**Background**

Glazing contractors and plant-hire firms need one person on foot to carry a heavy pane across a site and set it in its frame. They want a battery-driven vacuum glass lifting robot: a walk-behind truck that grips the pane by suction and moves it under power. Hire fleets expect their own fitters to replace worn parts.

**Goals**

- Lift 400 kg with the glass up to 0.6 m beyond the front of the truck, and 200 kg at 1.3 m, at chest height.
- Hold the middle of an upright 200 kg pane 3 m above the floor.
- Take panes from 1.1 x 0.9 m upward, flat from trestles or leaning on a rack. Stand them up, turn them all round in their own plane, and face them ahead or to either side.
- Correct the pane's position sideways by at least 50 mm each way without driving.
- Travel at 4 km/h, and climb and park on 5 % ramps with a 400 kg pane.
- Place 20 panes on one charge, and recharge overnight from 230 V.

**Constraints**

- 150 machines a year, at a works cost of no more than €14,000 each.
- At most 1,500 kg, and 3 m long when parked at its shortest. It must pass a 1,000 mm doorway once the pane-holding frame is stripped.
- Firm ground, indoors and out, with dust and light rain.
- EN 13155 applies: the suction must hold twice the pane's weight at the lowest vacuum allowed in work. On building sites, either each of two separate vacuum systems does so alone, or the pane is also secured mechanically.
- Loss of power must neither drop the pane nor go unnoticed.
- The maker has machining, sheet-metal, welding, coating and assembly shops. It buys from foundries, forges, extruders, plastics and rubber moulders, printing bureaus, heat treaters, platers, spring makers and electronics assemblers.

## Design

**What tips the truck**

The front wheels' contact line is the tipping line. With the arm level, the cups' lips stand 881 mm ahead of it with the arm in, and 1,651 mm right out. 400 kg × 0.88 m is 352 kg·m, and 200 kg × 1.65 m is 330 kg·m. The telescope also takes about 160 kg of moving parts 0.77 m forward, another 123 kg·m, so the lighter pane right out tips the truck harder. The two ratings become the ends of a falling load chart.

Carrying 400 kg right out would add 330 kg·m. At 1.25 m behind the axle that takes 264 kg more ballast, on a truck of about 1,280 kg. The total passes 1,500 kg, so the chart stays.

Ten tail plates of about 23 kg and twelve floor plates of about 14 kg give some 410 kg·m before batteries, drive and chassis count. They are 20 mm thick, so people can lift them in one by one.

**Choosing the layout**

| Question | Chosen | Alternative and why it loses |
|---|---|---|
| Reach | telescopic boom, 770 mm stroke | A fixed arm reaching 1.3 m past the wheels makes the truck 3.27 m long |
| Sideways correction | body slides on its front axle | A slide at the mast must carry the boom's full lifting moment |
| Traction | one steered drive wheel at the rear | Driven front wheels grip better under a pane, but need two drives or a differential on a sliding axle |
| Pane tilt | cylinder, rocker and curved link | A cylinder straight onto a crank runs into dead centre over 180° |
| Turning the pane | by hand, with index pins | Two more powered joints work against the cost limit |

A raised pane moves the weight back toward the single rear wheel, where the support triangle is narrow: 185 mm each side at mid-wheelbase. Two swing-out legs put castors 946 mm from the centreline and widen this to about 640 mm. High lifts need them, so the limiter must bar such lifts until a switch on each leg shows it out and down; the height at which it does so has to be worked out. It also needs two more switch inputs, as the valve spools take all eight.

**Boom and slides**

The outer tube is 160 x 110 x 6 mm and the inner one 140 x 90 x 6 mm. Right out, their guides are 450 mm apart. The 200 kg pane and about 160 kg of moving parts then put roughly 15 kN on a front pad. Over 3,700 mm² that is 4.1 MPa on average, against about 13 MPa at which acetal creeps 1 % in 1,000 hours. Shims take up the scatter of the tubes. The front pads sit in screwed frames and come out of the boom's mouth for replacement.

The inner tube sees about 5.2 kN·m at the front pads, or some 56 MPa in bending.

**What each axis needs**

| Axis | Needed | Available |
|---|---|---|
| Lift, -20 to +57° | about 29 kN at the bottom: (8.4 + 2.7) kN·m / 0.383 m | 77 kN, 70 mm bore at 20 MPa |
| Tilt, 180° | about 45 kN pull, head right down and boom fully raised | 58 kN, same bore |
| Telescope | about 6 kN at 57°, with pad drag | 15 kN push, 40 mm bore at 12 MPa |
| Side shift, ±75 mm | about 2.8 kN, at friction 0.2 | 12.6 kN push at 10 MPa |
| Travel on 5 % | 144 N·m: (824 + 330) N × 0.125 m | 110 N·m rated, 260 N·m peak |

Tilt sets the large bore. Lift shares it, so both use the same glands, pistons and seals. The tilt rod works in tension, so its eye is welded into an 8 mm bevel. Its eye bush carries 45 kN / (25 × 25 mm) = 72 MPa, against a rating of 100 MPa.

The telescope's 28 mm rod would buckle at 17.9 kN if the whole 1,867 mm between pins were rod. Full pressure would push with 25 kN, so a port relief valve holds it to 12 MPa.

The pump's 5 L/min at 20 MPa takes 1.7 kW of oil power, or about 2 kW with pump losses, which is all the pack gives. The hardest pull, 45 kN at the tilt, needs only 15.6 MPa, or about 1.5 kW with losses. Counterbalance valves on the lift, telescope and tilt cylinders lock the oil in if a hose fails.

With the pane ahead and the axle shifted fully, the nearer front wheel carries about 860 kg of its 900 kg rating at the limiter's trip. With a 400 kg pane faced to that side it would carry about 940 kg, so the axle must then stay within about 50 mm of its middle. That can't be left to the operator: the front wheels need a higher rating, to be worked out for this case at the limiter's trip, and wider tyres would cost doorway width.

**Holding the glass**

Four 320 mm cups seal at about 300 mm diameter. At the -65 kPa alarm level they hold 4 × 0.0707 m² × 65 kPa = 18.4 kN. With friction at 0.5, that is 9.2 kN along an upright pane, or 2.3 times 400 kg. A pane on its way up from flat hangs under the cups, and pull and slip act together. The worst angle is about 27° from upright, where the grip falls by √(1 + 0.5²) to 2.1 times. Cups of 300 mm would hold only 1.8 times there.

Two circuits each serve a diagonal pair. One alone holds 1.2 times an upright 400 kg pane, for setting it down, but only 1.05 times that weight at the worst angle. Each has its own pump, check valve and 1.8 L tank, so vacuum remains when power goes, and a 9 V cell keeps the buzzer alive. Release takes two guarded buttons, 420 mm apart and held for about 1.5 s.

The cups set to between 980 x 760 mm and 1,580 x 1,160 mm, and each rocks 5° to meet the glass.

**Pieces at 150 machines a year**

| Family | Material | Process, and what it asks |
|---|---|---|
| Chassis, mast, booms, linkage | S355 | Laser-cut plate and sawn tube, welded; pivot holes finished afterwards |
| Ballast | S235 | Laser-cut plates on studs and tie rods |
| Hood, covers, lids | DC01, 2 mm | Laser, then rolled or folded; single curves only |
| Equipment boxes | S235, 3 mm | Laser, folded lips first |
| Pivot pins | 42CrMo4 | Turned, hardened, ground, chromed |
| Axle, steering stem | S355 | Turned and ground |
| Cylinders | S355; cast-iron glands and pistons | Ready-honed tube; head ring bored after welding |
| Wear pads | Acetal | Laser cut |
| Cup plates | Aluminium A356 | Sand cast; face, rim, head and neck turned |
| Cups | EPDM | Compression moulded onto the plate, hooked behind its head |

Welded forks scatter in width. What enters them is 4 mm narrower, and shim packs leave 0.4 mm of end play. At 600 cup plates a year a sand pattern is enough, and a die-casting tool would not pay.

**Bought parts, cables and hoses**

The drive wheel comes complete with motor, gearbox and spring-applied brake. Power pack, valve bank, load limiter, batteries, charger, pumps and dry bronze bushes are also bought. The limiter reads lift pressure, boom length and boom angle. It trips at 110 % of the chart and then leaves only lowering and telescoping in.

The tilt hoses roll in a sleeve along a tray beside the boom. The vacuum hoses coil low beside the inner boom and pass through the hollow spindle to a rotary union, so the frame turns without end. Drive cables hang in a loop for steering.

**Building and servicing it**

1. Weld, finish the bores, coat, and press in the bushes.
2. Fit axle, wheels, steering and drive, then tail ballast and legs.
3. Fit lift cylinder, tanks, power pack, floor ballast, batteries and boxes.
4. Assemble and mount the boom. Pin the tilt linkage on the bench, where its pins can be reached, and lower it between the nose plates.
5. Add the head and cups, lay the hoses, set the limiter with test weights, and close the covers.

The hood comes off with eight screws, four of them in the filler behind the lift cylinder. A worn cup is changed with its plate, on one pivot screw.

**Check against the brief**

| Target | Verdict |
|---|---|
| 400 kg at 0.6 m, 200 kg at 1.3 m | Reach met: 0.67 and 1.44 m with the cups drawn flat, 1.35 m up with the arm level. Stability to be tested; an estimated 290 kg stays on the drive wheel at the limiter's trip |
| 200 kg pane at 3 m | Height met, 3.36 m, as the limiter ends the lift at 56°; safety missed, as nothing bars such a lift with the legs in; stability on the legs to be tested |
| Pane size and handling | Range met: smallest cup setting 980 x 760 mm, endless turning in plane, 90° to each side. Safe turning missed with a heavy pane, which hands can't hold once it swings. With the boom in, a flat pane may be only about 2.2 m long fore and aft, or it meets the lift cylinder, and a large pane must be raised over wheels and hood before it faces sideways. Stability with a 400 kg pane faced sideways to be tested |
| Sideways 50 mm | Met with the pane ahead, 75 mm. Missed with 400 kg faced sideways: the front wheel's rating allows only about 50 mm, with no margin, and nothing holds the axle to that; to be tested |
| 4 km/h | Met, 4.4 km/h |
| 5 % ramp | Torque met for short climbs; grip to be tested, as with only 290 kg on the drive wheel, driving needs friction of about 0.41. Parked, the brake holds 16 × 32 = 512 N·m against 103 N·m, but at that load its one wheel needs friction of about 0.29. Wet polyurethane may give less, so a tread with more grip has to be found |
| 20 panes a charge, overnight recharge | 20 panes to be tested, on 2.4 kWh of batteries. 100 Ah at 15 A takes about 7 h plus the final taper, which has to be timed to show that a night is enough |
| 1,500 kg | About 1,280 kg estimated; to be weighed |
| 3 m long, 1,000 mm doorway | Met: 2.65 m with the boom level; 840 mm wide, 913 mm at full side shift, with cross bars off and main bar upright |
| Dust and light rain | To be tested; bearings are sealed, the axle has wipers |
| Twice the weight held | Not shown yet. At 400 kg, and if friction is 0.5, it is 2.3 upright, and 2.1 at the worst angle between flat and upright. Twice is held up to about 419 kg; friction on wet glass to be tested. That leaves only 5 % to spare on an assumed friction, so the wet-glass test must settle the cups' size |
| Building-site rule | Missed above about 209 kg unless the pane is strapped; no strap is included. One that carries 400 kg must come with each machine, and how it comes off at the window has to be worked out. The model that follows has none of the five changes this text still calls for, and each of them holds up its release |
| Loss of power | Vacuum store and alarm provided; holding time to be tested |
| €14,000 | Not costed, so a priced parts list is needed before release; hand-turned joints, shared cylinder parts, flat plates and the bought drive serve it |

Other points stay open. The bars measure 1,378 x 1,046 mm and overhang small panes, about 44 mm behind the glass once the cups are drawn flat, so they foul a deeper window reveal. The drive's gear case clears the floor by only 9 mm, so sills need a ramp. The buyer must say how deep the reveals are, as deeper ones need shorter bars, and whether the sites allow so little clearance; neither answer is in yet. The operator positions by eye, and must steady the pane by hand whenever an index pin is out. Hands can't hold 400 kg that starts to swing, so both pivots need a friction brake that is eased by hand and grips again when let go; its torque has to be worked out for an off-centre grip, a tilted head and a 5 % ramp.

design.py (build123d, millimetres) builds the pieces and their assembly, and ends with product, the parts list, where each made piece names the folder of its shop programs. Its other words: bodies: what moves as one, the first standing still; joins: how the copies of a body hold; joints: a tree, each at 0 in the pose drawn; stops: copies that meet at the end of a range; loops: pins that close a linkage; rolls: how it runs on the floor; springs: their two ends; cables: drawn only; order: each copy with the way it comes from, and how far; show: about six seconds of the product at work; along: threaded on before the wire is fixed; carries: the load of its use; yearly: how many are made in a year; spec: the ratings, loads, sizes and flows of such a product; drives: what moves each axis; tools: tool points with their payload. Part 1 of 5:

FILE: design.py
"""Walk-behind vacuum glazing robot, 400 kg: x forward, y to its left, origin on the floor under the front axle."""
from collections import defaultdict
from contextlib import contextmanager
from math import acos, asin, atan2, cos, degrees, dist, hypot, radians, sin, sqrt, tan

from build123d import *


LIFT, TILT = 22, 13  # boom above level, head above the boom; the telescope is right out
LIFT_RANGE, TILT_RANGE, STROKE, SHIFT = (-20, 57), (-108, 72), 770, 75

# Plates, fits and threads
THIN, WALL, PLATE, THICK, SLAB = 8, 10, 12, 15, 20
SHEET, BOX_SHEET, DECK_SHEET = 2, 3, 6
PLAY, TIGHT, SEAM = 0.05, 0.04, 0.2  # off a running shaft, off the seat of a bearing cup or dowel, round a piece that is welded in
PRESS, CLOSING, PLATING = 0.08, 0.07, 0.04  # on a pressed bush, what its bore loses by it, what hard chrome adds to a shaft
PITCH = {3: 0.5, 4: 0.7, 5: 0.8, 6: 1, 8: 1.25, 10: 1.5, 12: 1.75, 16: 2}
CLEAR = {3: 3.4, 4: 4.5, 5: 5.5, 6: 6.6, 8: 9, 10: 11, 12: 13.5, 16: 17.5}
FINE, OIL_PORT, AIR_PORT, AIR_PITCH = 1.5, 14, 10, 1  # ports M14x1.5 (ISO 9974) and M10x1

# Pivots
PIN, SMALL_PIN, BUSH, SMALL_BUSH, BUSH_LENGTH, FLANGE = 30, 25, 36, 30, 25, 2.5
FORK_ROOM, END_PLAY = 4, 0.4  # what goes into a welded fork is narrower by twice the scatter of tube and weld, and shims take up all but the end play
FORK_SHIM = (FORK_ROOM - END_PLAY) / 2
HUB, CAP_D, LINK_CAP_D, CAP_T, CAP_SCREW, CAP_THREAD = 50, 46, 38, 6, 8, 18
PIN_KEY, PIN_KEY_DEEP, LEAD_IN, BUSH_OUT, NIPPLE = (8, 7, 12), 4, 1, 5, 6  # a key (DIN 6885) locks each pin; an eye's bush stands out to carry its spacers

# Chassis
CLEARANCE, BODY_HALF, BODY_FRONT, BODY_REAR, LEAN, FRONT_TOP = 150, 318, -255, -963, 14, 392
FLOOR, INSIDE = CLEARANCE + PLATE, BODY_HALF - THIN
WALL_WAY, BOX_WAY, BOX_WAY_Y, TRIM = (146, 50), (236, 121), 82, 3  # openings for cables, and the rubber round them
WALL_HEIGHT, WALL_SLOT, LOW_SLOT, MASTER, INLET, EARTH = 590, (150, 500), (282, 220), (255, 450), (258, 520), (215, 556)  # along the rear wall
WALL_LIP = 14  # stands up through the hood, in front of the mast
SPINE_TOP, PACK, PACK_SCREW = 250, (-390, 65), 85
RAIL_IN, RAIL_TOP, RAIL_REAR, NOSE_FRONT, BUMPER_TOP = 185, 262, -490, 75, 222
MAST_DEEP, MAST_WIDE, MAST_LENGTH = 200, 100, 1175
TAIL_REAR, TAIL_LOW, TAIL_TOP, TAIL_KNEE, TAIL_FOOT = -1580, 355, 550, -1365, -1165
TAIL_BOLTS, TAIL_STACK, TAIL_T = [(-1535, 455), (-1280, 455)], 5, 16
MAST_CLAMPS = (425, 610)  # along the mast's back: motor cables; tiller and pendant cables
BAY_X, BAY_Y, BAY_ROD, BAY_STACK = -725, 180, 190, 6  # ballast and batteries
BATTERY, LINER = (330, 172, 220), 2.5
DECK_TOP, DECK_X, DECK_LENGTH, DECK_WIDTH = 549, -832, 360, 235
DECK_SCREW, DECK_SCREW_Z = 45, 467
TANKS, TANK_D, TANK_HEIGHT, TANK_FEET = (-665, -555), 89, 350, [(-42, -38), (42, 38)]

# Hood and axle cover
HOOD_CENTRE, HOOD_R, HOOD_ARC, HOOD_BEVEL, SKIRT, HOOD_SLOT, HOOD_SCREW = (-1100, -864), 1608, 33, 55, 36, -115, 15
FILLER, FILLER_AT, FILLER_SCREWS = (140, 156), -13.8, [(a, y) for a in (-1.6, 1.6) for y in (-67, 67)]  # in degrees along the hood
HOOD_HALF, HOOD_SAG = HOOD_R * sin(radians(HOOD_ARC / 2)), HOOD_R * (1 - cos(radians(HOOD_ARC / 2)))
COVER_FRONT = NOSE_FRONT + WALL + SHEET / 2
COVER_LINE = [(-231, 444), (-95, 444), (COVER_FRONT, 355), (COVER_FRONT, BUMPER_TOP + 1)]
COVER_SCREWS, CHIN_SCREWS, BUMPER_NOTCH = [(-205, 240), (58, 236)], [(y, 234) for y in (-150, 150)], (100, 24)

# Front axle; y is measured outward
WHEEL_R, TYRE_WIDE, TRACK, LUGS = 200, 96, 370, 26
AXLE_D, AXLE_END, AXLE_SHOULDER, AXLE_STEP, AXLE_BUSH, BOSS_D, BOSS_LENGTH = 60, 412, 330, 316, 68, 82, 70
AXLE_PLAY, AXLE_BUSH_LENGTH, AXLE_WIPER = 0.2, 24, 5  # the play leaves the axle room to bend
WHEEL_BEARING, WHEEL_HUB, HUB_FLANGE, RIM_WEB = (35, 72, 17), 90, 156, 8  # 6207
WHEEL_SEAT, WHEEL_BOLTS, RIM_BOLTS, RIM_HOLE = WHEEL_BEARING[1] - 0.01, 62, 86, 16
SHIFT_X, ARM_Y, SHIFT_FOOT, STRUT = -135, 290, 42, 110

# Outriggers
LEG_PIVOT, LEG_TUBE, LEG_LENGTH, LEG_STUB, LEG_LOCK, LEG_POST = (-380, 356), (60, 50, 4), 640, 22, 48, (40, 44)
LEG_GAP, LEG_WEB, LOCK_HOLE = LEG_TUBE[1] + 1, 42, 12.5
CASTOR_AT, CASTOR_BOLTS, CASTOR_SWIVEL = 590, [(x, y) for x in (-38, 38) for y in (-22, 22)], 25
JACK, JACK_LENGTH, JACK_NUT, JACK_OUT = 24, 80, 40, 27  # the castor winds 15 in and 20 out from here

# Steering and tiller
WHEELBASE, DRIVE_R, DRIVE_TOP, DRIVE_BOLTS, STEER, PEG_R, PEG_D = 1450, 125, 300, 66, 90, 66, 20
STEM_BEARING, LOW_BEARING, STEM_LOW, STEM_HIGH, STEM_TUBE = (40, 68, 19), (50, 80, 20), 385, 610, 98  # 32008 X over 32010 X
STEM_SEAL, LOW_SEAL, STEM_STEP, STEM_PILOT, STEM_NIPPLE = (50, 68, 8), (60, 82, 7), 555, (30, 6), 480
BLOCK, BLOCK_Z, TILLER_PIVOT, TILLER_KNEE, TILLER_TOP = 60, 618, (-1525, 720), (-1702, 920), 1500
KEY, KEY_DEEP, KEY_Z = (12, 8, 45), 5, 648  # DIN 6885 A
TILLER_TUBE, TILLER_SWING, TILLER_PEG, TILLER_PEG_SEAT = (40, 40, 3), 45, 60, 10 - TIGHT
TILLER_PIN, TILLER_BUSH, TILLER_FLANGE, TILLER_HUB = 12, 18, 3, 25
EAR_R, GAS_ANGLE, GAS_AT, GAS_UNDER, GAS_EYE, GAS_BODY, SENSOR, SENSOR_R = 70, 122, 205, 35, 20, 118, 12, 82  # gas spring and angle switch
GRIP_D, GRIP_R, GRIP_Z, GRIP_REACH, GRIP_SLANT = 22, 44, (1340, 1480), 175, 15

# Boxes
BOX_X, BOX_Z, BOX_LONG, BOX_DEEP, BOX_HIGH, BOX_LIP = -1262, 765, 276, 200, 305, 34
BOX_BOLTS = [(-1210, 820), (-1300, 820), (-1210, 1000), (-1300, 1000)]
LID_X, LID_STRAP = (-125, 125), 18
LID_SCREWS = [(x, z) for x in LID_X for z in (20, BOX_HIGH - 20)]
STRAP_SCREWS = [(x, BOX_HIGH / 2) for x in LID_X]
LEVERS, LEVER_Y = [-68 + 37 * k for k in range(4)], 100
PANEL_D, PANEL = 22, {"stop": (-85, 95), "gauge": (-85, 160), "suck": (-35, 160), "release": (108, 160), "vacuum": [(10, 100), (58, 100)], "dial": [(10, 160), (58, 160)], "buzzer": (108, 100)}
LEFT_RELEASE = (-PANEL["release"][0], PANEL["release"][1])  # on the other box, 420 away with the mast between
GLAND, GLANDS, VALVE_GLAND, BRANCHES, BRANCH_SCREW = 16, [(84, 40), (114, 40)], (100, 45), [(92, 180), (108, 180)], 28
VALVE_OVER = {name: (-100 + 45 * k, 45) for k, name in enumerate(("tilt A", "tilt B", "reach A", "reach B"))}
BOARD, BOARD_HOLES, BOARD_X, BOARD_Z = (190, 150, 1.6), [(x, y) for x in (-89, 0, 89) for y in (-69, 69)], -14, 140
LIMITER_AT, LIMITER, LIMITER_SCREWS = (-80, 76), (68, 96, 32), [(0, -41), (0, 41)]  # in the valve box
POLE_PITCH, SOCKET_HIGH = 5.08, 12
PLUGS = {**{name: (x, -64) for name, x in (("supply", -72), ("pump A", -53), ("pump B", -34), ("valve A", -15), ("valve B", 15), ("drive", 50), ("limiter", 71))},
         **{name: (x, 64) for name, x in (("buzzer", -76), ("release", -54), ("dial B", -32), ("dial A", -15), ("switch B", 17), ("switch A", 42), ("suck", 70))}}

# Boom: u along it and v square to it, from its pivot
PIVOT, BOOM_V = (-1345, 1260), 205
OUTER, OUTER_FROM, OUTER_TO, OUTER_MITRE = (160, 110, 6), -138, 1255, 25
INNER, INNER_FROM, INNER_TO, INNER_MITRE = (140, 90, 6), 680, 2115, 28
INNER_HOLE, INNER_HOLE_AT = 14, (1980, 156)  # in both sides, just behind the nose
COLLAR, COLLAR_LAP = 160, 50  # the collar stands out beyond the tube, and holds the front pads
PAD, PAD_FRAME, PAD_SCREW, PAD_SCREWS, PAD_PLAY = (72, 66, 8), (108, 86, 6), 8, [(-45, 0), (45, 0)], 0.2
HEEL, HEEL_AT, HEEL_STUDS, HEEL_STUD, HEEL_STEM = (130, 66, 3), 70, (-42, 0, 42), 30, 24
TUBE_TO, PAD_GAP = OUTER_TO - COLLAR + COLLAR_LAP, (OUTER[1] - INNER[1]) / 2
PAD_U, HEEL_GAP = (TUBE_TO + OUTER_TO) / 2, PAD_GAP - OUTER[2]
SHIM, HEEL_SHIM = PAD_GAP - PAD[2] - PAD_PLAY, HEEL_GAP - HEEL[2] - PAD_PLAY
LIFT_BASE, LIFT_PIN, REACH_BASE, REACH_PIN = (-810, 280), (443, -13), (130, 50), (1997, 50)
CLAMPS, CLAMP_V, CLAMP_SCREW, NOSE_CLAMP = (115, 1070), 232, 5, (-945, 288)
TRAY, TRAY_Y, TRAY_ARMS = (610, 1190, 52, 24), 95, (640, CLAMPS[1])  # from, to, wide, high
BOOM_SENSOR, BOOM_SENSOR_SCREWS, WIRE_V, WIRE_OUT = (300, 235), (-44, 44), 250, 16  # on the left side, with its wire so far off the tube

# Nose and tilt linkage, from the tip pin
TIP, ROCKER_PIN, TILT_BASE, CRANK, ROCKER, LINK, LINK_BOW, LINK_DEEP = (2470, 70), (-252, 41), (-905, 300), (58, 100), 280, 370, 63, 74
LINK_IN, LINK_END = 13.5, 29
ROCKER_IN = LINK_IN + PLATE + FORK_ROOM / 2
PACKER, PACKER_REAR = 5, -433  # between the inner boom and each nose plate
WIRE_ANCHOR = (-418, WIRE_V - TIP[1])

# Head: x toward the pane from the tip pin, z from its axis
HEAD_Z, SWIVEL_X, JAW_IN, CLEVIS_OUT, CLEVIS_R, INDEX_R = 15, 226, 35, 30, 100, 75
DISC_X, DISC_D, THRUST, SPIN_INDEX, SPINDLE, SPINDLE_BUSH, SPINDLE_THREAD = 322, 250, 2, 100, 40, 46, 30
SPINDLE_HEAD, SPINDLE_BORE, UNION_SEAT, UNION_PEG, CLIP_Y, STOP_EAR = (64, 10), 21, (26, 11), (-45, 0), -85, 135
PLUNGER, PLUNGER_PIN, TURN_PLUNGER, TURN_PIN, PLUNGER_PULL = 20, 12, 30, 20, 14
MAIN, MAIN_LENGTH, SLEEVE, SLEEVE_LENGTH, CROSS, CROSS_LENGTH = (60, 60, 4), 1370, (70, 70, 3), 80, (50, 50, 4), 1040
SPREAD, CUP_SPREAD, HOLE_PITCH = 630, 320, 100
BAR_X = DISC_X + 2 * THICK + THRUST + MAIN[0] / 2
SLEEVE_PLAY = (SLEEVE[0] - MAIN[0]) / 2 - SLEEVE[2]
SLEEVE_X = BAR_X - SLEEVE_PLAY  # the clamp knob draws the sleeve's front wall onto the bar
CROSS_X = SLEEVE_X + (SLEEVE[0] + CROSS[0]) / 2
CUP_D, CUP_PLATE, CUP_BACK, CUP_FACE, CUP_EAR, CUP_PORT, CUP_SPRING, CUP_ROCK = 320, 250, 47, 84, 38, (0, 92), 50, 5
CUP_RIM, CUP_KEY, CUP_KEY_DEEP = 9, 3, 4  # the plate's rim; its neck and its head, each so high and so much narrower a side
MANIFOLD, MANIFOLD_Y = (90, 30, 25), 200

# Cylinders, from the base pin along z
LARGE = dict(bore=70, tube=80, ring=88, thread=75, rod=35, screw=16)  # of ready-honed tube, H8
SLIM = dict(bore=40, tube=50, ring=58, thread=45, rod=28, screw=12)  # of ready-honed tube, H8
EYE_T, EYE_REACH, BASE_T, SPIGOT, WELD_BEVEL, ROD_BEVEL, NECK, STOP_TUBE = 25, 32, 12, 4, 4, 8, (44, 70), 70
PISTON, PISTON_NOSE, PISTON_SOCKET, PISTON_SCREW, LAND, METAL_PLAY = 52, 16, 11, 55, 3, 0.6
RING, RING_SOCKET, RING_PORT, RING_SEAT, RING_THREAD, GLAND_T = 50, 14, 10, (4, 25), 32, 6
PORT_AT, PORT_HIGH, PORT_THREAD, CORD, ROD_CORD = 16, 20, 12.5, 4, 2.5
TAPE, PISTON_SEAL, ROD_SEAL = (9.7, 1.5), (4.2, 5.5), (7, 4)  # grooves, wide and deep: guide tape, piston seal (ISO 7425-1), rod seal (ISO 5597)

S355, S235, DC01, ALLOY, BRONZE, ACETAL, IRON = "structural steel S355", "mild steel S235", "steel DC01", "alloy steel 42CrMo4", "phosphor bronze", "acetal (POM)", "cast iron"
RED, BLACK, GREY, ZINC, CHROME = "#c8141c paint", "#202124 paint", "#3c4242 paint", "zinc steel", "chrome"
DARK, ORANGE = "black plastic", "#f07a28 plastic"
UP, DOWN, FORE, AFT, LEFT, RIGHT = (0, 0, 1), (0, 0, -1), (1, 0, 0), (-1, 0, 0), (0, 1, 0), (0, -1, 0)


# Frames and linkage geometry

def at(x, y, z, axis=UP, ahead=None):
    """A place whose z lies along axis, and whose x along ahead."""
    return Location(Plane((x, y, z), x_dir=ahead or (LEFT if abs(axis[0]) > 0.9 else FORE), z_dir=axis))


def upright(y, x=0, z=0):
    """For a plate that is drawn as seen from the right; its thickness runs from y toward -y."""
    return at(x, y, z, RIGHT)


def flank(side, inner, thickness, x=0, z=0):
    return upright(inner + thickness if side > 0 else -inner, x, z)


def point(frame, x=0, y=0, z=0):
    return tuple((frame * Pos(x, y, z)).position)


def way_of(frame, way=UP):
    return tuple(Vector(point(frame, *way)) - frame.position)


def polar(r, angle, centre=(0, 0)):
    return centre[0] + r * cos(radians(angle)), centre[1] + r * sin(radians(angle))


def ring_of(r, count, first=0):
    return [polar(r, first + 360 * k / count) for k in range(count)]


def heading(a, b):
    return degrees(atan2(b[1] - a[1], b[0] - a[0]))


def turned(p, angle, origin=(0, 0)):
    return polar(hypot(*p), heading((0, 0), p) + angle, origin)


def aimed(a, b):
    """A frame at a whose x points to b, both seen from the side."""
    return Pos(a[0], 0, a[1]) * Rot(0, -heading(a, b), 0)


def leaning(z):
    """The x of the rear wall's back at a height."""
    return BODY_REAR - (z - FLOOR) * tan(radians(LEAN))


def rocker_tip(tilt):
    crank = turned(CRANK, tilt)
    span = dist(ROCKER_PIN, crank)
    return polar(ROCKER, heading(ROCKER_PIN, crank) + degrees(acos((ROCKER**2 + span**2 - LINK**2) / (2 * ROCKER * span))), ROCKER_PIN)


def lift_length(lift):
    return dist(LIFT_BASE, turned(LIFT_PIN, lift, PIVOT))


def tilt_length(tilt):
    return dist(TILT_BASE, rocker_tip(tilt))


WORLD = Location()
WALL_FRAME = Pos(BODY_REAR, 0, FLOOR) * Rot(0, -LEAN, 0)
MAST_FOOT = (BODY_REAR - MAST_DEEP / 2 / cos(radians(LEAN)), FLOOR)
MAST = Pos(MAST_FOOT[0], 0, FLOOR) * Rot(0, -LEAN, 0)
HOOD = Pos(HOOD_CENTRE[0], 0, HOOD_CENTRE[1]) * Rot(0, HOOD_ARC / 2, 0) * Pos(0, 0, HOOD_R)
SKIRT_CENTRE = polar(HOOD_BEVEL, -90 - HOOD_ARC / 2, HOOD_CENTRE)
BOOM = Pos(PIVOT[0], 0, PIVOT[1]) * Rot(0, -LIFT, 0)
NOSE = BOOM * Pos(TIP[0], 0, TIP[1])
BRACKET = NOSE * Rot(0, -TILT, 0)
HEAD = BRACKET * Pos(0, 0, HEAD_Z)
STEM = Pos(-WHEELBASE, 0, 0)
TILLER_LEAN = heading(TILLER_PIVOT, TILLER_KNEE) - 90
TILLER = Pos(TILLER_PIVOT[0], 0, TILLER_PIVOT[1]) * Rot(0, -TILLER_LEAN, 0)
BOXES = {side: Pos(BOX_X, side * MAST_WIDE / 2, BOX_Z) * Rot(0, 0, 90 - 90 * side) for side in (-1, 1)}
DECKS = {side: Pos(DECK_X, side * INSIDE, DECK_TOP) * Rot(0, 0, 90 + 90 * side) for side in (-1, 1)}

# Each cylinder: its size, its frame (ports toward +x), and its length between pins: shut, as drawn and open.
RAMS = {
    "Lift": (LARGE, aimed(LIFT_BASE, turned(LIFT_PIN, LIFT, PIVOT)) * Rot(0, 90, 0), [lift_length(a) for a in (LIFT_RANGE[0], LIFT, LIFT_RANGE[1])]),
    "Reach": (SLIM, BOOM * aimed(REACH_BASE, REACH_PIN) * Rot(0, 90, 0) * Rot(0, 0, 180), [dist(REACH_BASE, REACH_PIN) - s for s in (STROKE, 0, 0)]),
    "Tilt": (LARGE, NOSE * aimed(TILT_BASE, rocker_tip(TILT)) * Rot(0, 90, 0) * Rot(0, 0, 180), [tilt_length(a) for a in (TILT_RANGE[1], TILT, TILT_RANGE[0])]),
    "Shift": (SLIM, at(SHIFT_X, PLATE - RAIL_IN - EYE_REACH, WHEEL_R, LEFT, UP), [ARM_Y - STRUT + RAIL_IN - PLATE + 2 * EYE_REACH + s for s in (-SHIFT, 0, SHIFT)]),
}
BARREL_AT = EYE_REACH + BASE_T


def barrel_length(ram):
    shut, _, out = RAMS[ram][2]
    return SPIGOT + PISTON - LAND + round(out - shut, 1) + STOP_TUBE * (ram == "Reach")


def rod_length(ram):
    return round(RAMS[ram][2][0] - EYE_REACH - BARREL_AT - SPIGOT - PISTON + PISTON_SOCKET, 1)


# Sketches and features

def outline(corners, plane=Plane.XY):
    """A face through (x, y) corners; (x, y, r) is rounded, and [x, y] is a point on an arc between its neighbours."""
    spots, edges, ends = [Vector(*c[:2]) for c in corners], [], []
    for k, corner in enumerate(corners):
        p = spots[k]
        if len(corner) == 3:
            a, b = (spots[k - 1] - p).normalized(), (spots[(k + 1) % len(spots)] - p).normalized()
            half = acos(a.dot(b)) / 2
            ends.append((p + a * (corner[2] / tan(half)), p + b * (corner[2] / tan(half))))
            edges.append(Edge.make_three_point_arc(ends[k][0], p + (a + b).normalized() * (corner[2] / sin(half) - corner[2]), ends[k][1]))
        else:
            ends.append((p, p))
    for k, corner in enumerate(corners):
        if isinstance(corner, list):
            edges.append(Edge.make_three_point_arc(ends[k - 1][1], spots[k], ends[(k + 1) % len(ends)][0]))
        elif not isinstance(corners[k - 1], list) and (ends[k][0] - ends[k - 1][1]).length > 1e-6:
            edges.append(Edge.make_line(ends[k - 1][1], ends[k][0]))
    face = Face(Wire.combine(edges)[0])
    return plane * (face if face.normal_at().Z > 0 else -face)


def around(circles, plane=Plane.XY):
    """A face whose edge runs anticlockwise round (x, y, r) circles; r = 0 is a corner, and a negative r a hollow."""
    leaves = [heading(a, b) - 90 + degrees(asin((a[2] - b[2]) / dist(a[:2], b[:2]))) for a, b in zip(circles, circles[1:] + circles[:1])]
    corners = []
    for k, (x, y, r) in enumerate(circles):
        sweep = (leaves[k] - leaves[k - 1]) % 360 - (360 if r < 0 else 0)
        corners += [polar(r, leaves[k - 1], (x, y)), list(polar(r, leaves[k - 1] + sweep / 2, (x, y))), polar(r, leaves[k], (x, y))] if r else [(x, y)]
    return outline(corners, plane)


def oblong(x0, x1, y0, y1, r=0, plane=Plane.XY):
    return outline([(*p, r) if r else p for p in ((x0, y0), (x1, y0), (x1, y1), (x0, y1))], plane)


def arc_slot(r, start, end, width):
    w = width / 2
    return outline([polar(r + w, start), list(polar(r + w, (start + end) / 2)), polar(r + w, end), list(polar(w, end + 90, polar(r, end))),
                    polar(r - w, end), list(polar(r - w, (start + end) / 2)), polar(r - w, start), list(polar(w, start - 90, polar(r, start)))])


def strip(line, t, plane):
    """The section of a sheet that is folded along a middle line, with an inside radius of one thickness."""
    ways, sides = [heading(a, b) for a, b in zip(line, line[1:])], []
    for side in (1, -1):
        edge = [polar(side * t / 2, ways[0] + 90, line[0])]
        for p, a, b in zip(line[1:], ways, ways[1:]):
            bend = (b - a + 180) % 360 - 180
            edge.append((*polar(side * t / 2 / cos(radians(bend / 2)), a + bend / 2 + 90, p), t if side * bend > 0 else 2 * t))
        sides += (edge + [polar(side * t / 2, ways[-1] + 90, line[-1])])[::side]
    return outline(sides, plane)


def rolled(r, half_chord):
    """The section of a rolled sheet whose inside crown is the origin."""
    a = degrees(asin(half_chord / r))
    return outline([polar(r, 90 + a, (0, -r)), [0, 0], polar(r, 90 - a, (0, -r)), polar(r + SHEET, 90 - a, (0, -r)), [0, SHEET], polar(r + SHEET, 90 + a, (0, -r))], Plane.XZ)


def spin(profile, place=WORLD, mode=Mode.ADD):
    """Revolves (radius, z) corners about the z of a place."""
    revolve(place * outline(profile, Plane.XZ), Axis(place.position, way_of(place)), mode=mode)


def rod(place, d, length, mode=Mode.ADD):
    with Locations(place):
        Cylinder(d / 2, length, align=(Align.CENTER, Align.CENTER, Align.MIN), mode=mode)


def block(x0, x1, y0, y1, z0, z1, r=0, mode=Mode.ADD):
    extrude(oblong(x0, x1, y0, y1, r, Plane.XY.offset(z0)), z1 - z0, mode=mode)


def hexagon(place, across, length, mode=Mode.ADD):
    extrude(place * outline(ring_of(across / sqrt(3), 6)), length, mode=mode)


def holes(spots, d, plane=Plane.XY, depth=4000):
    with Locations(*[plane.location * Pos(*p) for p in spots]):
        Cylinder(d / 2, depth, mode=Mode.SUBTRACT)


def window(face, depth=2000):
    extrude(face, depth, both=True, mode=Mode.SUBTRACT)


def pin_holes(spots, d, t=PLATE):
    """Reamed for pivot pins, each with a lead-in and a keyway."""
    for x, y in spots:
        spin([(0, 0), (d / 2, 0), (d / 2, t - LEAD_IN), (d / 2 + LEAD_IN, t), (0, t)], Pos(x, y), Mode.SUBTRACT)
        window(Pos(x, y) * pin_keyway(d))


def pin_keyway(d):
    return oblong(PIN_KEY_DEEP - PIN_KEY[1] - 0.3 - d / 2, 0, -(PIN_KEY[0] + SEAM) / 2, (PIN_KEY[0] + SEAM) / 2)


def pilot_depth(depth, pitch):
    return round(depth + 3 * pitch)


def tapped(place, d, depth, pitch=None):
    """A blind thread that goes in along the z of a place, with its pilot hole and the drill's point."""
    pitch = pitch or PITCH[d]
    r, deep = round(d - pitch, 1) / 2, pilot_depth(depth, pitch)
    spin([(0, 0), (d / 2, 0), (d / 2, depth), (r, depth), (r, deep), (0, deep + r / tan(radians(59)))], place, Mode.SUBTRACT)


def tube(section, start, end, mitres=(0, 0)):
    """A hollow section along z, with corners of two walls' radius (EN 10219)."""
    w, h, wall = section
    block(-w / 2, w / 2, -h / 2, h / 2, start - w, end + w, 2 * wall)
    block(wall - w / 2, w / 2 - wall, wall - h / 2, h / 2 - wall, start - w, end + w, wall, Mode.SUBTRACT)
    for z, mitre, keep in ((start, mitres[0], Keep.TOP), (end, mitres[1], Keep.BOTTOM)):
        split(bisect_by=Plane((0, 0, z), z_dir=(-sin(radians(mitre)), 0, cos(radians(mitre)))), keep=keep)


def sleeve(bore, outside, length, lead=0.5):
    a, b = bore / 2, outside / 2
    spin([(a + lead, 0), (b - lead, 0), (b, lead), (b, length - lead), (b - lead, length), (a + lead, length), (a, length - lead), (a, lead)])


def notch(r, root, z, wide):
    """The corners of a groove whose middle is at z, in rising order."""
    return [(r, z - wide / 2), (root, z - wide / 2), (root, z + wide / 2), (r, z + wide / 2)]


def thread(male, d, pitch, start, end):
    return {"male": male, "d": d, "pitch": pitch, "from": list(start), "to": list(end)}


pieces = {}


def made(name, material, finish, **more):
    def listed(make):
        pieces[name] = {"folder": make.__name__[5:], "material": material, "finish": finish, **more}
        return make
    return listed


def bought(name, sold_as, finish, material, grams, **more):
    def listed(make):
        pieces[name] = {"bought": sold_as, "finish": finish, "material": material, "grams": grams, **more}
        return make
    return listed


# Chassis

HOOD_SCREWS = [polar(HOOD_R - 22, 90 - HOOD_ARC / 2 + a, SKIRT_CENTRE) for a in (-HOOD_SCREW, HOOD_SCREW)]
DECK_SCREWS = [(DECK_X + s * DECK_SCREW, DECK_SCREW_Z) for s in (-1, 1)]
BAY_RODS = [(BAY_X + a * BAY_ROD, b * BAY_Y) for b in (-1, 1) for a in (-1, 1)]
TANK_SCREWS = [(x + a, b) for x in TANKS for a, b in TANK_FEET]
MAST_PIVOT = turned((PIVOT[0] - MAST_FOOT[0], PIVOT[1] - FLOOR), -LEAN)
MAST_BOLTS = [turned((x - MAST_FOOT[0], z - FLOOR), -LEAN) for x, z in BOX_BOLTS]
SHIFT_SCREWS = [(SHIFT_X + s * SHIFT_FOOT, WHEEL_R) for s in (-1, 1)]


def opening(size, wider=0):
    return oblong(-size[0] / 2 - wider, size[0] / 2 + wider, -size[1] / 2 - wider, size[1] / 2 + wider, 18 + wider)


@made("Floor", S355, RED, threads=[thread(False, 12, PITCH[12], (x, y, PLATE), (x, y, 0)) for x, y in BAY_RODS])
def make_floor():
    rear, heel, half = BODY_REAR - 2, 2 * MAST_FOOT[0] - BODY_REAR - 10, MAST_WIDE / 2
    with BuildPart() as part:
        extrude(outline([(BODY_FRONT - WALL, -INSIDE), (BODY_FRONT - WALL, INSIDE), (rear, INSIDE), (rear, half), (heel, half), (heel, -half), (rear, -half), (rear, -INSIDE)]), PLATE)
        holes(BAY_RODS, 12)
        holes(TANK_SCREWS, 8)
        holes([(MAST_FOOT[0], 0), (LIFT_BASE[0], 0)], 16)  # drains
        holes([(x, 0) for x in TANKS], 26)
    return part.part


@made("Side plate", S355, RED)
def make_side_plate():
    crown = lambda x: SKIRT_CENTRE[1] + sqrt((HOOD_R - 8) ** 2 - (x - SKIRT_CENTRE[0]) ** 2)
    rear = leaning(crown(SKIRT_CENTRE[0]))
    with BuildPart() as part:
        extrude(outline([(BODY_FRONT, CLEARANCE), (BODY_FRONT, crown(BODY_FRONT)), [BAY_X, crown(BAY_X)], (rear, crown(rear)), (leaning(CLEARANCE), CLEARANCE)]), THIN)
        holes(HOOD_SCREWS, 6)
        holes(DECK_SCREWS, CLEAR[6])
    return part.part


@made("Rear wall", S355, RED)
def make_rear_wall():
    with BuildPart() as part:
        extrude(outline([(-INSIDE, 0), (INSIDE, 0), (INSIDE, WALL_HEIGHT - HOOD_BEVEL), (INSIDE - HOOD_BEVEL, WALL_HEIGHT), (HOOD_BEVEL - INSIDE, WALL_HEIGHT), (-INSIDE, WALL_HEIGHT - HOOD_BEVEL)]), WALL)
        extrude(oblong(-MAST_WIDE / 2 - 4, MAST_WIDE / 2 + 4, WALL_HEIGHT - WALL_LIP, WALL_HEIGHT + WALL_LIP, 4), WALL)
        for y in (-WALL_SLOT[0], WALL_SLOT[0]):  # ways for cables and hoses
            window(Pos(y, WALL_SLOT[1]) * opening(WALL_WAY))
        window(oblong(LOW_SLOT[0] - 16, LOW_SLOT[0] + 16, LOW_SLOT[1] - 55, LOW_SLOT[1] + 55, 15))
        holes([MASTER, INLET], PANEL_D + 0.5)
        holes([EARTH], 6)
    return part.part


@made("Front wall", S355, RED)
def make_front_wall():
    with BuildPart() as part:
        extrude(oblong(-INSIDE, INSIDE, CLEARANCE, FRONT_TOP), WALL)
        for y in (RAIL_IN, -RAIL_IN - THICK):
            window(oblong(y - SEAM, y + THICK + SEAM, 0, RAIL_TOP + SEAM))
        window(oblong(-130, 130, 290, 330, 15))  # for the side-shift hoses
    return part.part


@made("Spine", S355, RED)
def make_spine():
    foot = lambda z: (leaning(z) + WALL / cos(radians(LEAN)), z)
    with BuildPart() as part:
        extrude(outline([foot(FLOOR), (BODY_FRONT - WALL, FLOOR), (BODY_FRONT - WALL, SPINE_TOP), (-680, SPINE_TOP, 80), foot(480)]), PLATE)
        pin_holes([LIFT_BASE], PIN)
    return part.part


@made("Pack plate", S355, RED)
def make_pack_plate():
    with BuildPart() as part:
        extrude(oblong(-105, 105, -140, 45, 8), PLATE)
        holes([(-PACK_SCREW, 20), (PACK_SCREW, 20)], 10)
    return part.part


@made("Nose rail", S355, RED)
def make_nose_rail():
    with BuildPart() as part:
        extrude(outline([(RAIL_REAR, FLOOR), (BODY_FRONT - WALL, FLOOR), (BODY_FRONT - WALL, CLEARANCE), (NOSE_FRONT, CLEARANCE), (NOSE_FRONT, RAIL_TOP, 12), (-330, RAIL_TOP), (RAIL_REAR, FLOOR + 30)]), THICK)
        holes([(0, WHEEL_R)], BOSS_D + SEAM)
        holes([(SHIFT_X, WHEEL_R)], SLIM["rod"] + 7)
        holes(SHIFT_SCREWS, CLEAR[10])
        holes(COVER_SCREWS, 6)
    return part.part


@made("Bumper", S355, RED)
def make_bumper():
    with BuildPart() as part:
        extrude(oblong(-RAIL_IN - THICK, RAIL_IN + THICK, CLEARANCE, BUMPER_TOP, 3), WALL)
        window(oblong(-BUMPER_NOTCH[0] / 2, BUMPER_NOTCH[0] / 2, BUMPER_TOP - BUMPER_NOTCH[1], BUMPER_TOP + 20, 10))
        for y, z in CHIN_SCREWS:  # ears behind the axle cover
            extrude(oblong(y - 15, y + 15, BUMPER_TOP - 10, z + 14, 6), WALL)
        holes(CHIN_SCREWS, 6)
    return part.part


@made("Axle boss", S355, RED)
def make_axle_boss():
    with BuildPart() as part:
        sleeve(AXLE_BUSH, BOSS_D, BOSS_LENGTH, 1)
        holes([(0, BOSS_LENGTH / 2)], NIPPLE, Plane.YZ.offset(-BOSS_D / 2), 30)
    return part.part


@made("Mast", S355, RED)
def make_mast():
    with BuildPart() as part:
        tube((MAST_DEEP, MAST_WIDE, THIN), 0, MAST_LENGTH, (-LEAN, 0))
        holes([MAST_PIVOT], HUB, Plane.XZ)
        holes(MAST_BOLTS, 8, Plane.XZ)
        holes([(0, z) for z in MAST_CLAMPS], CLAMP_SCREW, Plane.YZ.offset(-MAST_DEEP / 2), 30)
    return part.part


@made("Mast cap", S355, RED)
def make_mast_cap():
    with BuildPart() as part:
        extrude(oblong(5 - MAST_DEEP / 2, MAST_DEEP / 2 - 5, 5 - MAST_WIDE / 2, MAST_WIDE / 2 - 5, 11), 5)
    return part.part


def tail_outline(gap):
    return outline([(leaning(CLEARANCE) - gap, CLEARANCE), (leaning(TAIL_TOP) - gap, TAIL_TOP), (TAIL_REAR, TAIL_TOP, 4), (TAIL_REAR, TAIL_LOW, 4), (TAIL_KNEE, TAIL_LOW), [-1235, 290], (TAIL_FOOT, CLEARANCE)])


@made("Tail plate", S355, RED, threads=[thread(False, 16, PITCH[16], (x, z, TAIL_T), (x, z, 0)) for x, z in TAIL_BOLTS])
def make_tail_plate():
    with BuildPart() as part:
        extrude(tail_outline(0), TAIL_T)
        window(oblong(BODY_REAR - 2, 0, 0, FLOOR))
        holes(TAIL_BOLTS, 16)
    return part.part


@made("Tail weight", S235, GREY)
def make_tail_weight():
    with BuildPart() as part:
        extrude(tail_outline(14), SLAB)
        holes(TAIL_BOLTS, SLAB)
    return part.part


@made("Lower bridge", S355, RED)
def make_lower_bridge():  # the ends of its slot stop the steering
    with BuildPart() as part:
        extrude(oblong(-98, 80, -96, 96, 30), PLATE)
        holes([(0, 0)], LOW_SEAL[1] + 4)
        window(arc_slot(PEG_R, 180 - STEER, 180 + STEER, PEG_D + 0.4))
    return part.part


@made("Upper bridge", S355, RED)
def make_upper_bridge():
    with BuildPart() as part:
        extrude(oblong(TAIL_REAR + WHEELBASE + 5, 70, -62, 62, 6), PLATE)
        holes([(0, 0)], STEM_TUBE + SEAM)
    return part.part


STEM_UPPER = STEM_HIGH - STEM_SEAL[2] - 1


@made("Steering tube", S355, RED)
def make_steering_tube():  # press seats for a 32010 X and a 32008 X bearing, each behind a shaft seal
    upper, lower, mouth, r = (STEM_BEARING[1] - TIGHT) / 2, (LOW_BEARING[1] - TIGHT) / 2, LOW_SEAL[1] / 2, STEM_TUBE / 2
    low, high, length = STEM_LOW - TAIL_LOW, STEM_UPPER - STEM_BEARING[2] - TAIL_LOW, STEM_HIGH - TAIL_LOW
    shoulder = low + LOW_BEARING[2]
    with BuildPart() as part:
        spin([(mouth + 1, 0), (r, 0), (r, length - 1), (r - 1, length), (upper + 1, length), (upper, length - 1), (upper, high), (30, high),
              (30, shoulder + 4), (36, shoulder + 4), (36, shoulder), (lower, shoulder), (lower, low), (mouth, low - 1), (mouth, 1)])
        holes([(0, STEM_NIPPLE - TAIL_LOW)], NIPPLE, Plane.YZ.offset(-r), 50)
    return part.part


@made("Floor weight", S235, GREY)
def make_floor_weight():
    with BuildPart() as part:
        extrude(oblong(-220, 220, -103, 103, 10), SLAB)
        holes([(-BAY_ROD, 0), (BAY_ROD, 0)], 16)
    return part.part


def battery_outline(wider=0):
    long, wide = BATTERY[0] / 2 + wider, BATTERY[1] / 2 + wider
    return oblong(-long, long, -wide, wide, 8 + wider)


@made("Battery frame", S235, BLACK)
def make_battery_frame():
    with BuildPart() as part:
        extrude(oblong(-220, 220, -103, 103, 10), THIN)
        window(battery_outline(LINER))
        holes([(-BAY_ROD, 0), (BAY_ROD, 0)], CLEAR[12])
    return part.part


@made("Battery bar", S235, BLACK)
def make_battery_bar():
    with BuildPart() as part:
        extrude(oblong(-BAY_ROD - 22, BAY_ROD + 22, -20, 20, 8), THIN)
        holes([(-BAY_ROD, 0), (BAY_ROD, 0)], CLEAR[12])
    return part.part


# What stands on each deck: piece, x, y, half the distance between its two screws
DECK_LINE = [(DECK_SHEET / 2, DECK_SCREW_Z - DECK_TOP - 18), (DECK_SHEET / 2, -DECK_SHEET / 2), (DECK_WIDTH, -DECK_SHEET / 2)]
DECK_UNITS = {-1: [("Vacuum pump", 65, 70, 82), ("Vacuum pump", 65, 175, 82), ("Release valve", -110, 70, 37), ("Release valve", -110, 175, 37)],
              1: [("Charger", -70, 70, 92), ("Controller", -70, 182, 82), ("Main fuse", 105, 60, 52), ("Fuse block", 105, 125, 44), ("Contactor", 100, 195, 40)]}


def deck_screws(side):
    return [(x + s * half, y) for _, x, y, half in DECK_UNITS[side] for s in (-1, 1)]


def deck(side):
    with BuildPart() as part:
        extrude(strip(DECK_LINE, DECK_SHEET, Plane.YZ), DECK_LENGTH / 2, both=True)
        holes([(s * DECK_SCREW, DECK_SCREW_Z - DECK_TOP) for s in (-1, 1)], 6, Plane.XZ)
        holes(deck_screws(side), 5)
    return part.part


@made("Vacuum deck", S235, BLACK)
def make_vacuum_deck():
    return deck(-1)


@made("Power deck", S235, BLACK)
def make_power_deck():
    return deck(1)


TANK_PORTS = [(0, -20), (0, 20)]


@made("Tank foot", S235, BLACK)
def make_tank_foot():
    with BuildPart() as part:
        extrude(oblong(-54, 54, -51, 51, 6), THIN)
        holes(TANK_FEET, CLEAR[8])
        holes([(0, 0)], AIR_PORT)
    return part.part


@made("Tank shell", S235, BLACK)
def make_tank_shell():  # 1.8 litres
    with BuildPart() as part:
        rod(WORLD, TANK_D, TANK_HEIGHT)
        holes([(0, 0)], TANK_D - 8)
    return part.part


@made("Tank lid", S235, BLACK)
def make_tank_lid():
    with BuildPart() as part:
        rod(WORLD, TANK_D - 2, WALL)
        holes(TANK_PORTS, AIR_PORT)
    return part.part


# Hood, axle cover and boxes

BEVEL_R = (HOOD_HALF**2 + HOOD_SAG**2 / 2) / (sqrt(2) * HOOD_SAG)
HOOD_FLAT = BODY_HALF - HOOD_BEVEL


def over_hood(angle, y=0, up=0):
    """A place on the hood's inside, so many degrees ahead of its crown."""
    return Pos(0, 0, -HOOD_R) * Rot(0, angle, 0) * Pos(0, y, HOOD_R + up)


@made("Hood top", DC01, BLACK)
def make_hood_top():
    with BuildPart() as part:
        extrude(rolled(HOOD_R, HOOD_HALF), HOOD_FLAT, both=True)
        window(outline([(-500, -58), (HOOD_SLOT, -58, 40), (HOOD_SLOT, 58, 40), (-500, 58)]))
        for angle, y in FILLER_SCREWS:
            rod(over_hood(FILLER_AT + angle, y, -1), CLINCH_HOLE, 6, Mode.SUBTRACT)
    return part.part


@made("Hood filler", DC01, BLACK)
def make_hood_filler():  # shuts the slot behind the lift cylinder
    with BuildPart() as part:
        extrude(rolled(HOOD_R + SHEET, FILLER[0] / 2), FILLER[1] / 2, both=True)
        for angle, y in FILLER_SCREWS:
            rod(Pos(0, 0, -SHEET) * over_hood(angle, y), CLEAR[5], 6, Mode.SUBTRACT)
    return part.part


@made("Hood bevel", DC01, BLACK)
def make_hood_bevel():
    drop, near, far, end = HOOD_SAG / sqrt(2), SEAM, HOOD_BEVEL * sqrt(2) - SEAM, HOOD_HALF + 1
    with BuildPart() as part:
        extrude(rolled(BEVEL_R, HOOD_HALF), 150, both=True)
        extrude(outline([(-end, near + drop + 0.2), [0, near], (end, near + drop + 0.2), (end, far + drop + 0.2), [0, far], (-end, far + drop + 0.2)]), 100, both=True, mode=Mode.INTERSECT)
    return part.part


@made("Hood skirt", DC01, BLACK)
def make_hood_skirt():
    low = sqrt((HOOD_R - SKIRT) ** 2 - HOOD_HALF**2) - HOOD_R
    with BuildPart() as part:
        extrude(outline([(-HOOD_HALF, -HOOD_SAG), [0, 0], (HOOD_HALF, -HOOD_SAG), (HOOD_HALF, low), [0, -SKIRT], (-HOOD_HALF, low)]), SHEET)
        holes([polar(HOOD_R - 22, 90 + a, (0, -HOOD_R)) for a in (-HOOD_SCREW, HOOD_SCREW)], CLEAR[6])
    return part.part


@made("Hood lip", DC01, BLACK)
def make_hood_lip():
    half, low = BODY_HALF + SHEET, -HOOD_BEVEL - SKIRT - 1
    with BuildPart() as part:
        extrude(outline([(-half, low), (half, low), (half, -HOOD_BEVEL - SHEET), (HOOD_FLAT, 0), (-HOOD_FLAT, 0), (-half, -HOOD_BEVEL - SHEET)]), SHEET)
    return part.part


@made("Axle cover", DC01, BLACK)
def make_axle_cover():
    with BuildPart() as part:
        extrude(strip(COVER_LINE, SHEET, Plane.XZ), RAIL_IN + THICK, both=True)
        holes(CHIN_SCREWS, CLEAR[6], Plane.YZ)
    return part.part


@made("Cover cheek", DC01, BLACK)
def make_cover_cheek():
    rear, crest, brow, chin = COVER_LINE
    with BuildPart() as part:
        extrude(outline([rear, (*crest, 3), (*brow, 3), chin, (42, chin[1]), (42, 325, 15), (-60, 375, 15), (-60, RAIL_TOP - 12), (-180, RAIL_TOP - 12), (-180, chin[1]), (rear[0], chin[1])]), SHEET)
        holes(COVER_SCREWS, CLEAR[6])
    return part.part


BACK_HALF, BACK_OUT, BACK_MID = BOX_LONG / 2 - 2 * SHEET, BOX_DEEP - SHEET - BOX_SHEET / 2, BOX_SHEET / 2
BACK_LINE = [(BACK_OUT, BOX_LIP), (BACK_OUT, BACK_MID), (BACK_MID, BACK_MID), (BACK_MID, BOX_HIGH - BACK_MID), (BACK_OUT, BOX_HIGH - BACK_MID), (BACK_OUT, BOX_HIGH - BOX_LIP)]
LID_LINE = [(s * (BOX_LONG - SHEET) / 2, y) for s, y in ((-1, 1), (-1, BOX_DEEP - SHEET / 2), (1, BOX_DEEP - SHEET / 2), (1, 1))]
BOX_TOP, CLINCH_HOLE, STANDOFF_HOLE = Plane.XY.offset(BOX_HIGH), 6.4, 4.2  # for self-clinching M5 nuts and M3 stand-offs
PANEL_HOLES = [p for spot in PANEL.values() for p in (spot if isinstance(spot, list) else [spot])]


def box_back(side):
    extrude(strip(BACK_LINE, BOX_SHEET, Plane.YZ), BACK_HALF, both=True)
    holes([(side * (x - BOX_X), z - BOX_Z) for x, z in BOX_BOLTS], CLEAR[8], Plane.XZ, 20)
    holes(LID_SCREWS, CLINCH_HOLE, Plane.XZ.offset(-BACK_OUT), 20)
    window(Pos(0, BOX_WAY_Y) * opening(BOX_WAY), 10)


@made("Control box", S235, BLACK)
def make_control_box():
    with BuildPart() as part:
        box_back(-1)
        holes(PANEL_HOLES, PANEL_D + 0.5, BOX_TOP, 20)  # IEC 60947-5-1, D22
        holes(GLANDS, GLAND + 0.3, BOX_TOP, 20)
        holes([(x, z - BRANCH_SCREW) for x, z in BRANCHES], 4, Plane.XZ, 20)
        holes([(BOARD_X + x, BOARD_Z + z) for x, z in BOARD_HOLES], STANDOFF_HOLE, Plane.XZ, 20)
    return part.part


@made("Valve box", S235, BLACK)
def make_valve_box():
    with BuildPart() as part:
        box_back(1)
        for x in LEVERS:
            window(oblong(x - 8, x + 8, LEVER_Y - 25, LEVER_Y + 25, 7, BOX_TOP), 10)
        holes([*VALVE_OVER.values(), LEFT_RELEASE], PANEL_D + 0.5, BOX_TOP, 20)
        holes([VALVE_GLAND], GLAND + 0.3, BOX_TOP, 20)
        holes([(LIMITER_AT[0] + x, LIMITER_AT[1] + z) for x, z in LIMITER_SCREWS], 4, Plane.XZ, 20)
    return part.part


@made("Box lid", DC01, BLACK)
def make_box_lid():
    with BuildPart() as part:
        extrude(strip(LID_LINE, SHEET, Plane.XY), BOX_HIGH)
        holes(LID_SCREWS + STRAP_SCREWS, CLEAR[5], Plane.XZ)
    return part.part


@made("Lid strap", S235, BLACK)
def make_lid_strap():  # welded between a box's lips, for the lid's middle screws
    half = BOX_HIGH / 2 - BOX_LIP
    with BuildPart() as part:
        extrude(oblong(-LID_STRAP / 2, LID_STRAP / 2, -half, half), BOX_SHEET)
        holes([(0, 0)], CLINCH_HOLE)
    return part.part


@made("Relay board", "FR4", "green")
def make_relay_board():  # switches the pumps, the release valves and the alarm
    with BuildPart() as part:
        extrude(oblong(-BOARD[0] / 2, BOARD[0] / 2, -BOARD[1] / 2, BOARD[1] / 2), BOARD[2])
        holes(BOARD_HOLES, 3.2)
    return part.part


# Front axle and outriggers

@made("Axle", S355, CHROME)
def make_axle():  # seats for 6207 bearings
    r, seat = (AXLE_D - PLAY - PLATING) / 2, WHEEL_BEARING[0] / 2
    half = [(r, AXLE_STEP - 1), (r - 1, AXLE_STEP), (23, AXLE_STEP), (23, AXLE_SHOULDER), (seat, AXLE_SHOULDER), (seat, AXLE_END - 1.5), (seat - 1, AXLE_END - 0.5), (0, AXLE_END - 0.5)]
    with BuildPart() as part:
        spin(half + [(x, -z) for x, z in half[::-1]])
        for s in (-1, 1):
            tapped(at(0, 0, s * (AXLE_END - 0.5), (0, 0, -s)), CAP_SCREW, CAP_THREAD)
    return part.part


@made("Shift arm", S355, BLACK)
def make_shift_arm():
    with BuildPart() as part:
        extrude(around([(0, 0, 58), (SHIFT_X, 0, 30)]), SLAB)
        holes([(0, 0)], AXLE_D + SEAM)
        holes([(SHIFT_X, 0)], CLEAR[12])
    return part.part


@made("Axle bush", BRONZE, "bronze")
def make_axle_bush():  # two in each boss, with grease between them
    with BuildPart() as part:
        sleeve(AXLE_D - PLAY + AXLE_PLAY + CLOSING, AXLE_BUSH + PRESS, AXLE_BUSH_LENGTH)
    return part.part


@made("Wheel hub", S355, GREY)
def make_wheel_hub():  # seats for two 6207 bearings, from the inboard face
    seat, wide, length, r = WHEEL_SEAT / 2, WHEEL_BEARING[2], AXLE_END - AXLE_SHOULDER, WHEEL_HUB / 2
    with BuildPart() as part:
        spin([(seat + 1, 0), (r - 1, 0), (r, 1), (r, length - 3), (r - 3, length),
              (seat + 1, length), (seat, length - 1), (seat, length - wide), (32, length - wide), (32, wide), (seat, wide), (seat, 1)])
    return part.part


@made("Hub flange", S355, GREY)
def make_hub_flange():
    with BuildPart() as part:
        rod(WORLD, HUB_FLANGE, PLATE)
        holes([(0, 0)], WHEEL_HUB + SEAM)
        holes(ring_of(WHEEL_BOLTS, 5, 90), 12)
    return part.part


@made("Bearing spacer", S355, "steel")
def make_bearing_spacer():
    with BuildPart() as part:
        sleeve(WHEEL_BEARING[0] + 0.4, 45, AXLE_END - AXLE_SHOULDER - 2 * WHEEL_BEARING[2])
    return part.part


LEG_LOCKS = [polar(LEG_LOCK, 180), polar(LEG_LOCK, 90)]

@made("Leg lug", S355, RED)
def make_leg_lug():
    root = BODY_HALF - LEG_PIVOT[1]
    with BuildPart() as part:
        extrude(outline([(-100, root), (90, root), (55, 64, 15), (-65, 64, 15)]), THICK)
        holes([(0, 0)], 10.5)
        holes(LEG_LOCKS, LOCK_HOLE)
    return part.part


@made("Leg web", S355, RED)
def make_leg_web():
    with BuildPart() as part:
        extrude(oblong(BODY_HALF, LEG_PIVOT[1] + 30, 0, LEG_GAP), WALL)
    return part.part


@made("Leg gusset", S355, RED)
def make_leg_gusset():  # takes the lugs' thrust from the side plate to the floor and the rail
    with BuildPart() as part:
        extrude(oblong(RAIL_IN + THICK, INSIDE, 0, 2 * THICK + LEG_GAP - PLATE), WALL)
    return part.part


@made("Leg post", S355, RED)
def make_leg_post():  # stops the leg square to the body
    with BuildPart() as part:
        rod(WORLD, 2 * LEG_POST[0] - LEG_TUBE[0], LEG_GAP)
    return part.part


@made("Leg", S355, RED)
def make_leg():  # stowed castor up; turned over on its hand screw, it stands on the castor
    with BuildPart() as part:
        tube(LEG_TUBE, -LEG_STUB, LEG_LENGTH)
        holes([(0, 0)], 11.5, Plane.XZ)  # wide enough for the tube to bear on the lugs, and not on screw and pin
        holes([(0, LEG_LOCK)], CLEAR[12], Plane.XZ)
        holes([(0, CASTOR_AT)], JACK_NUT, Plane.XZ)
    return part.part


@made("Leg cap", S355, RED)
def make_leg_cap():
    with BuildPart() as part:
        extrude(oblong(1 - LEG_TUBE[0] / 2, LEG_TUBE[0] / 2 - 1, 1 - LEG_TUBE[1] / 2, LEG_TUBE[1] / 2 - 1, 7), 3)
    return part.part


@made("Castor pad", S355, RED)
def make_castor_pad():
    with BuildPart() as part:
        extrude(oblong(-50, 50, -34, 34, 6), WALL)
        holes(CASTOR_BOLTS, 8)
        holes([(0, 0)], JACK + SEAM)
    return part.part


@made("Jack nut", S355, RED, threads=[thread(False, JACK, FINE, (0, 0, LEG_TUBE[1]), (0, 0, 0))])
def make_jack_nut():
    with BuildPart() as part:
        rod(WORLD, JACK_NUT, LEG_TUBE[1])
        holes([(0, 0)], JACK)
    return part.part


JACK_THREAD = JACK_LENGTH - WALL - 3


@made("Jack screw", S355, RED, threads=[thread(True, JACK, FINE, (0, 0, 0), (0, 0, JACK_THREAD))])
def make_jack_screw():  # winds the castor down to the floor; its upper chamfer takes a weld that is dressed flush
    r = JACK / 2
    with BuildPart() as part:
        spin([(0, 0), (r - 1.5, 0), (r, 1.5), (r, JACK_LENGTH - 5), (r - 5, JACK_LENGTH), (0, JACK_LENGTH)])
    return part.part


# Steering and tiller

STEM_SHIM = 1
STEM_LENGTH = BLOCK_Z + BLOCK - STEM_SHIM - DRIVE_TOP
KEY_TOP = STEM_BEARING[0] / 2 + KEY[1] - KEY_DEEP + 0.3
DRIVE_HOLES = ring_of(DRIVE_BOLTS, 4, 45)
TILLER_RUN = dist(TILLER_PIVOT, TILLER_KNEE)
EAR_PIVOT = (TILLER_PIVOT[0] + WHEELBASE, TILLER_PIVOT[1] - BLOCK_Z)
EAR_SWITCH, EAR_SPRING = (polar(r, 90 + TILLER_LEAN + a, EAR_PIVOT) for r, a in ((SENSOR_R, TILLER_SWING / 2), (EAR_R, GAS_ANGLE)))
GAS_FOOT = polar(EAR_R, 90 + TILLER_LEAN + GAS_ANGLE, TILLER_PIVOT)


def gas_head(swing=0):
    return turned((GAS_AT, GAS_UNDER), 90 + TILLER_LEAN + swing, TILLER_PIVOT)


def key_outline(plane=Plane.XY):
    half, r = (KEY[2] - KEY[0]) / 2, KEY[0] / 2
    return outline([(-half, -r), (half, -r), [half + r, 0], (half, r), (-half, r), [-half - r, 0]], plane)


@made("Stem", S355, "steel")
def make_stem():  # its foot centres the drive; the flange gets a 7 mm fillet above, and a flush weld in the chamfer below
    r, low, pilot, step = STEM_BEARING[0] / 2, LOW_BEARING[0] / 2, STEM_PILOT[0] / 2, STEM_STEP - DRIVE_TOP
    with BuildPart() as part:
        spin([(0, -STEM_PILOT[1]), (pilot - 1, -STEM_PILOT[1]), (pilot, 1 - STEM_PILOT[1]), (pilot, 0), (low - 6, 0), (low, 6), (low, step), (r, step + 10),
              (r, STEM_LENGTH - 1), (r - 1, STEM_LENGTH), (0, STEM_LENGTH)])
        tapped(at(0, 0, STEM_LENGTH, DOWN), CAP_SCREW, CAP_THREAD)
        extrude(key_outline(Plane((r - KEY_DEEP, 0, KEY_Z - DRIVE_TOP), x_dir=UP, z_dir=FORE)), KEY[1], mode=Mode.SUBTRACT)
    return part.part


@made("Stem flange", S355, BLACK)
def make_stem_flange():
    with BuildPart() as part:
        rod(WORLD, 184, THICK)
        holes([(0, 0)], LOW_BEARING[0] + SEAM)
        holes(DRIVE_HOLES, CLEAR[10])
        holes([(-PEG_R, 0)], PEG_D)
    return part.part


@made("Stem sleeve", S355, ZINC)
def make_stem_sleeve():  # its foot stands clear of the fillet, and the lower seal runs on it
    bore, r, high = (LOW_BEARING[0] + SEAM) / 2, LOW_SEAL[0] / 2, STEM_LOW - DRIVE_TOP - THICK
    with BuildPart() as part:
        spin([(bore + 9, 0), (r + 8, 0), (r + 8, 6), (r, 16), (r, high - 2), (r - 1, high), (bore + 0.5, high), (bore, high - 0.5), (bore, 9)])
    return part.part


@made("Stem ring", S355, ZINC)
def make_stem_ring():
    with BuildPart() as part:
        sleeve(STEM_BEARING[0] + SEAM, STEM_SEAL[0], BLOCK_Z - STEM_UPPER)
    return part.part


@made("Tiller block", S355, BLACK)
def make_tiller_block():  # slides on its key, so that the shims under the cap set the two bearings
    with BuildPart() as part:
        block(-BLOCK / 2, BLOCK / 2, -BLOCK / 2, BLOCK / 2, 0, BLOCK)
        holes([(0, 0)], STEM_BEARING[0] + PLAY)
        window(oblong(0, KEY_TOP, -KEY[0] / 2, KEY[0] / 2))
    return part.part


@made("Tiller ear", S355, BLACK)
def make_tiller_ear():  # the ends of its slot stop the tiller
    start = 90 + TILLER_LEAN
    upper, lower = (polar(TILLER_PEG, start + a, EAR_PIVOT) for a in (0, TILLER_SWING))
    with BuildPart() as part:
        extrude(around([(-20, 12, 6), (20, 12, 6), (20, 48, 6), (*EAR_PIVOT, 56), (*upper, 18), (*EAR_SWITCH, 14), (*lower, 18), (*EAR_SPRING, 14)]), THIN)
        holes([EAR_PIVOT], TILLER_PIN + SEAM)
        holes([EAR_SWITCH], SENSOR)
        holes([EAR_SPRING], 6)
        window(Pos(*EAR_PIVOT) * arc_slot(TILLER_PEG, start, start + TILLER_SWING, 10.4))
    return part.part


TILLER_HUB_LENGTH = BLOCK - 2 * TILLER_FLANGE - FORK_ROOM


@made("Tiller hub", S355, BLACK)
def make_tiller_hub():  # welded through both walls of the tube, it backs the bushes over their whole length
    return plain_ring(TILLER_BUSH, TILLER_HUB - SEAM, TILLER_HUB_LENGTH)


GAS_POST = GAS_UNDER - TILLER_TUBE[0] / 2


@made("Spring post", S355, BLACK)
def make_spring_post():  # carries the gas spring under the tiller, where it passes the boxes at full lock
    with BuildPart() as part:
        extrude(around([(0, 0, 12), (GAS_POST, -20, 0), (GAS_POST, 20, 0)]), THIN)
        holes([(0, 0)], 6)
    return part.part


@made("Tiller foot", S355, BLACK)
def make_tiller_foot():
    with BuildPart() as part:
        tube(TILLER_TUBE, -24, TILLER_RUN, (0, -TILLER_LEAN / 2))
        holes([(0, 0)], TILLER_HUB, Plane.XZ)
        holes([(0, TILLER_PEG)], TILLER_PEG_SEAT, Plane.XZ)
    return part.part


@made("Tiller column", S355, BLACK)
def make_tiller_column():
    length = TILLER_TOP - TILLER_KNEE[1]
    with BuildPart() as part:
        tube(TILLER_TUBE, 0, length, (TILLER_LEAN / 2, 0))
        holes([(0, length - 50)], CLEAR[6], Plane.YZ)
    return part.part


GRIP_SPAN = GRIP_Z[1] - GRIP_Z[0]
GRIP_CORNERS = [(0, 0), (GRIP_REACH, 0), (GRIP_REACH + GRIP_SPAN * tan(radians(GRIP_SLANT)), GRIP_SPAN), (0, GRIP_SPAN)]
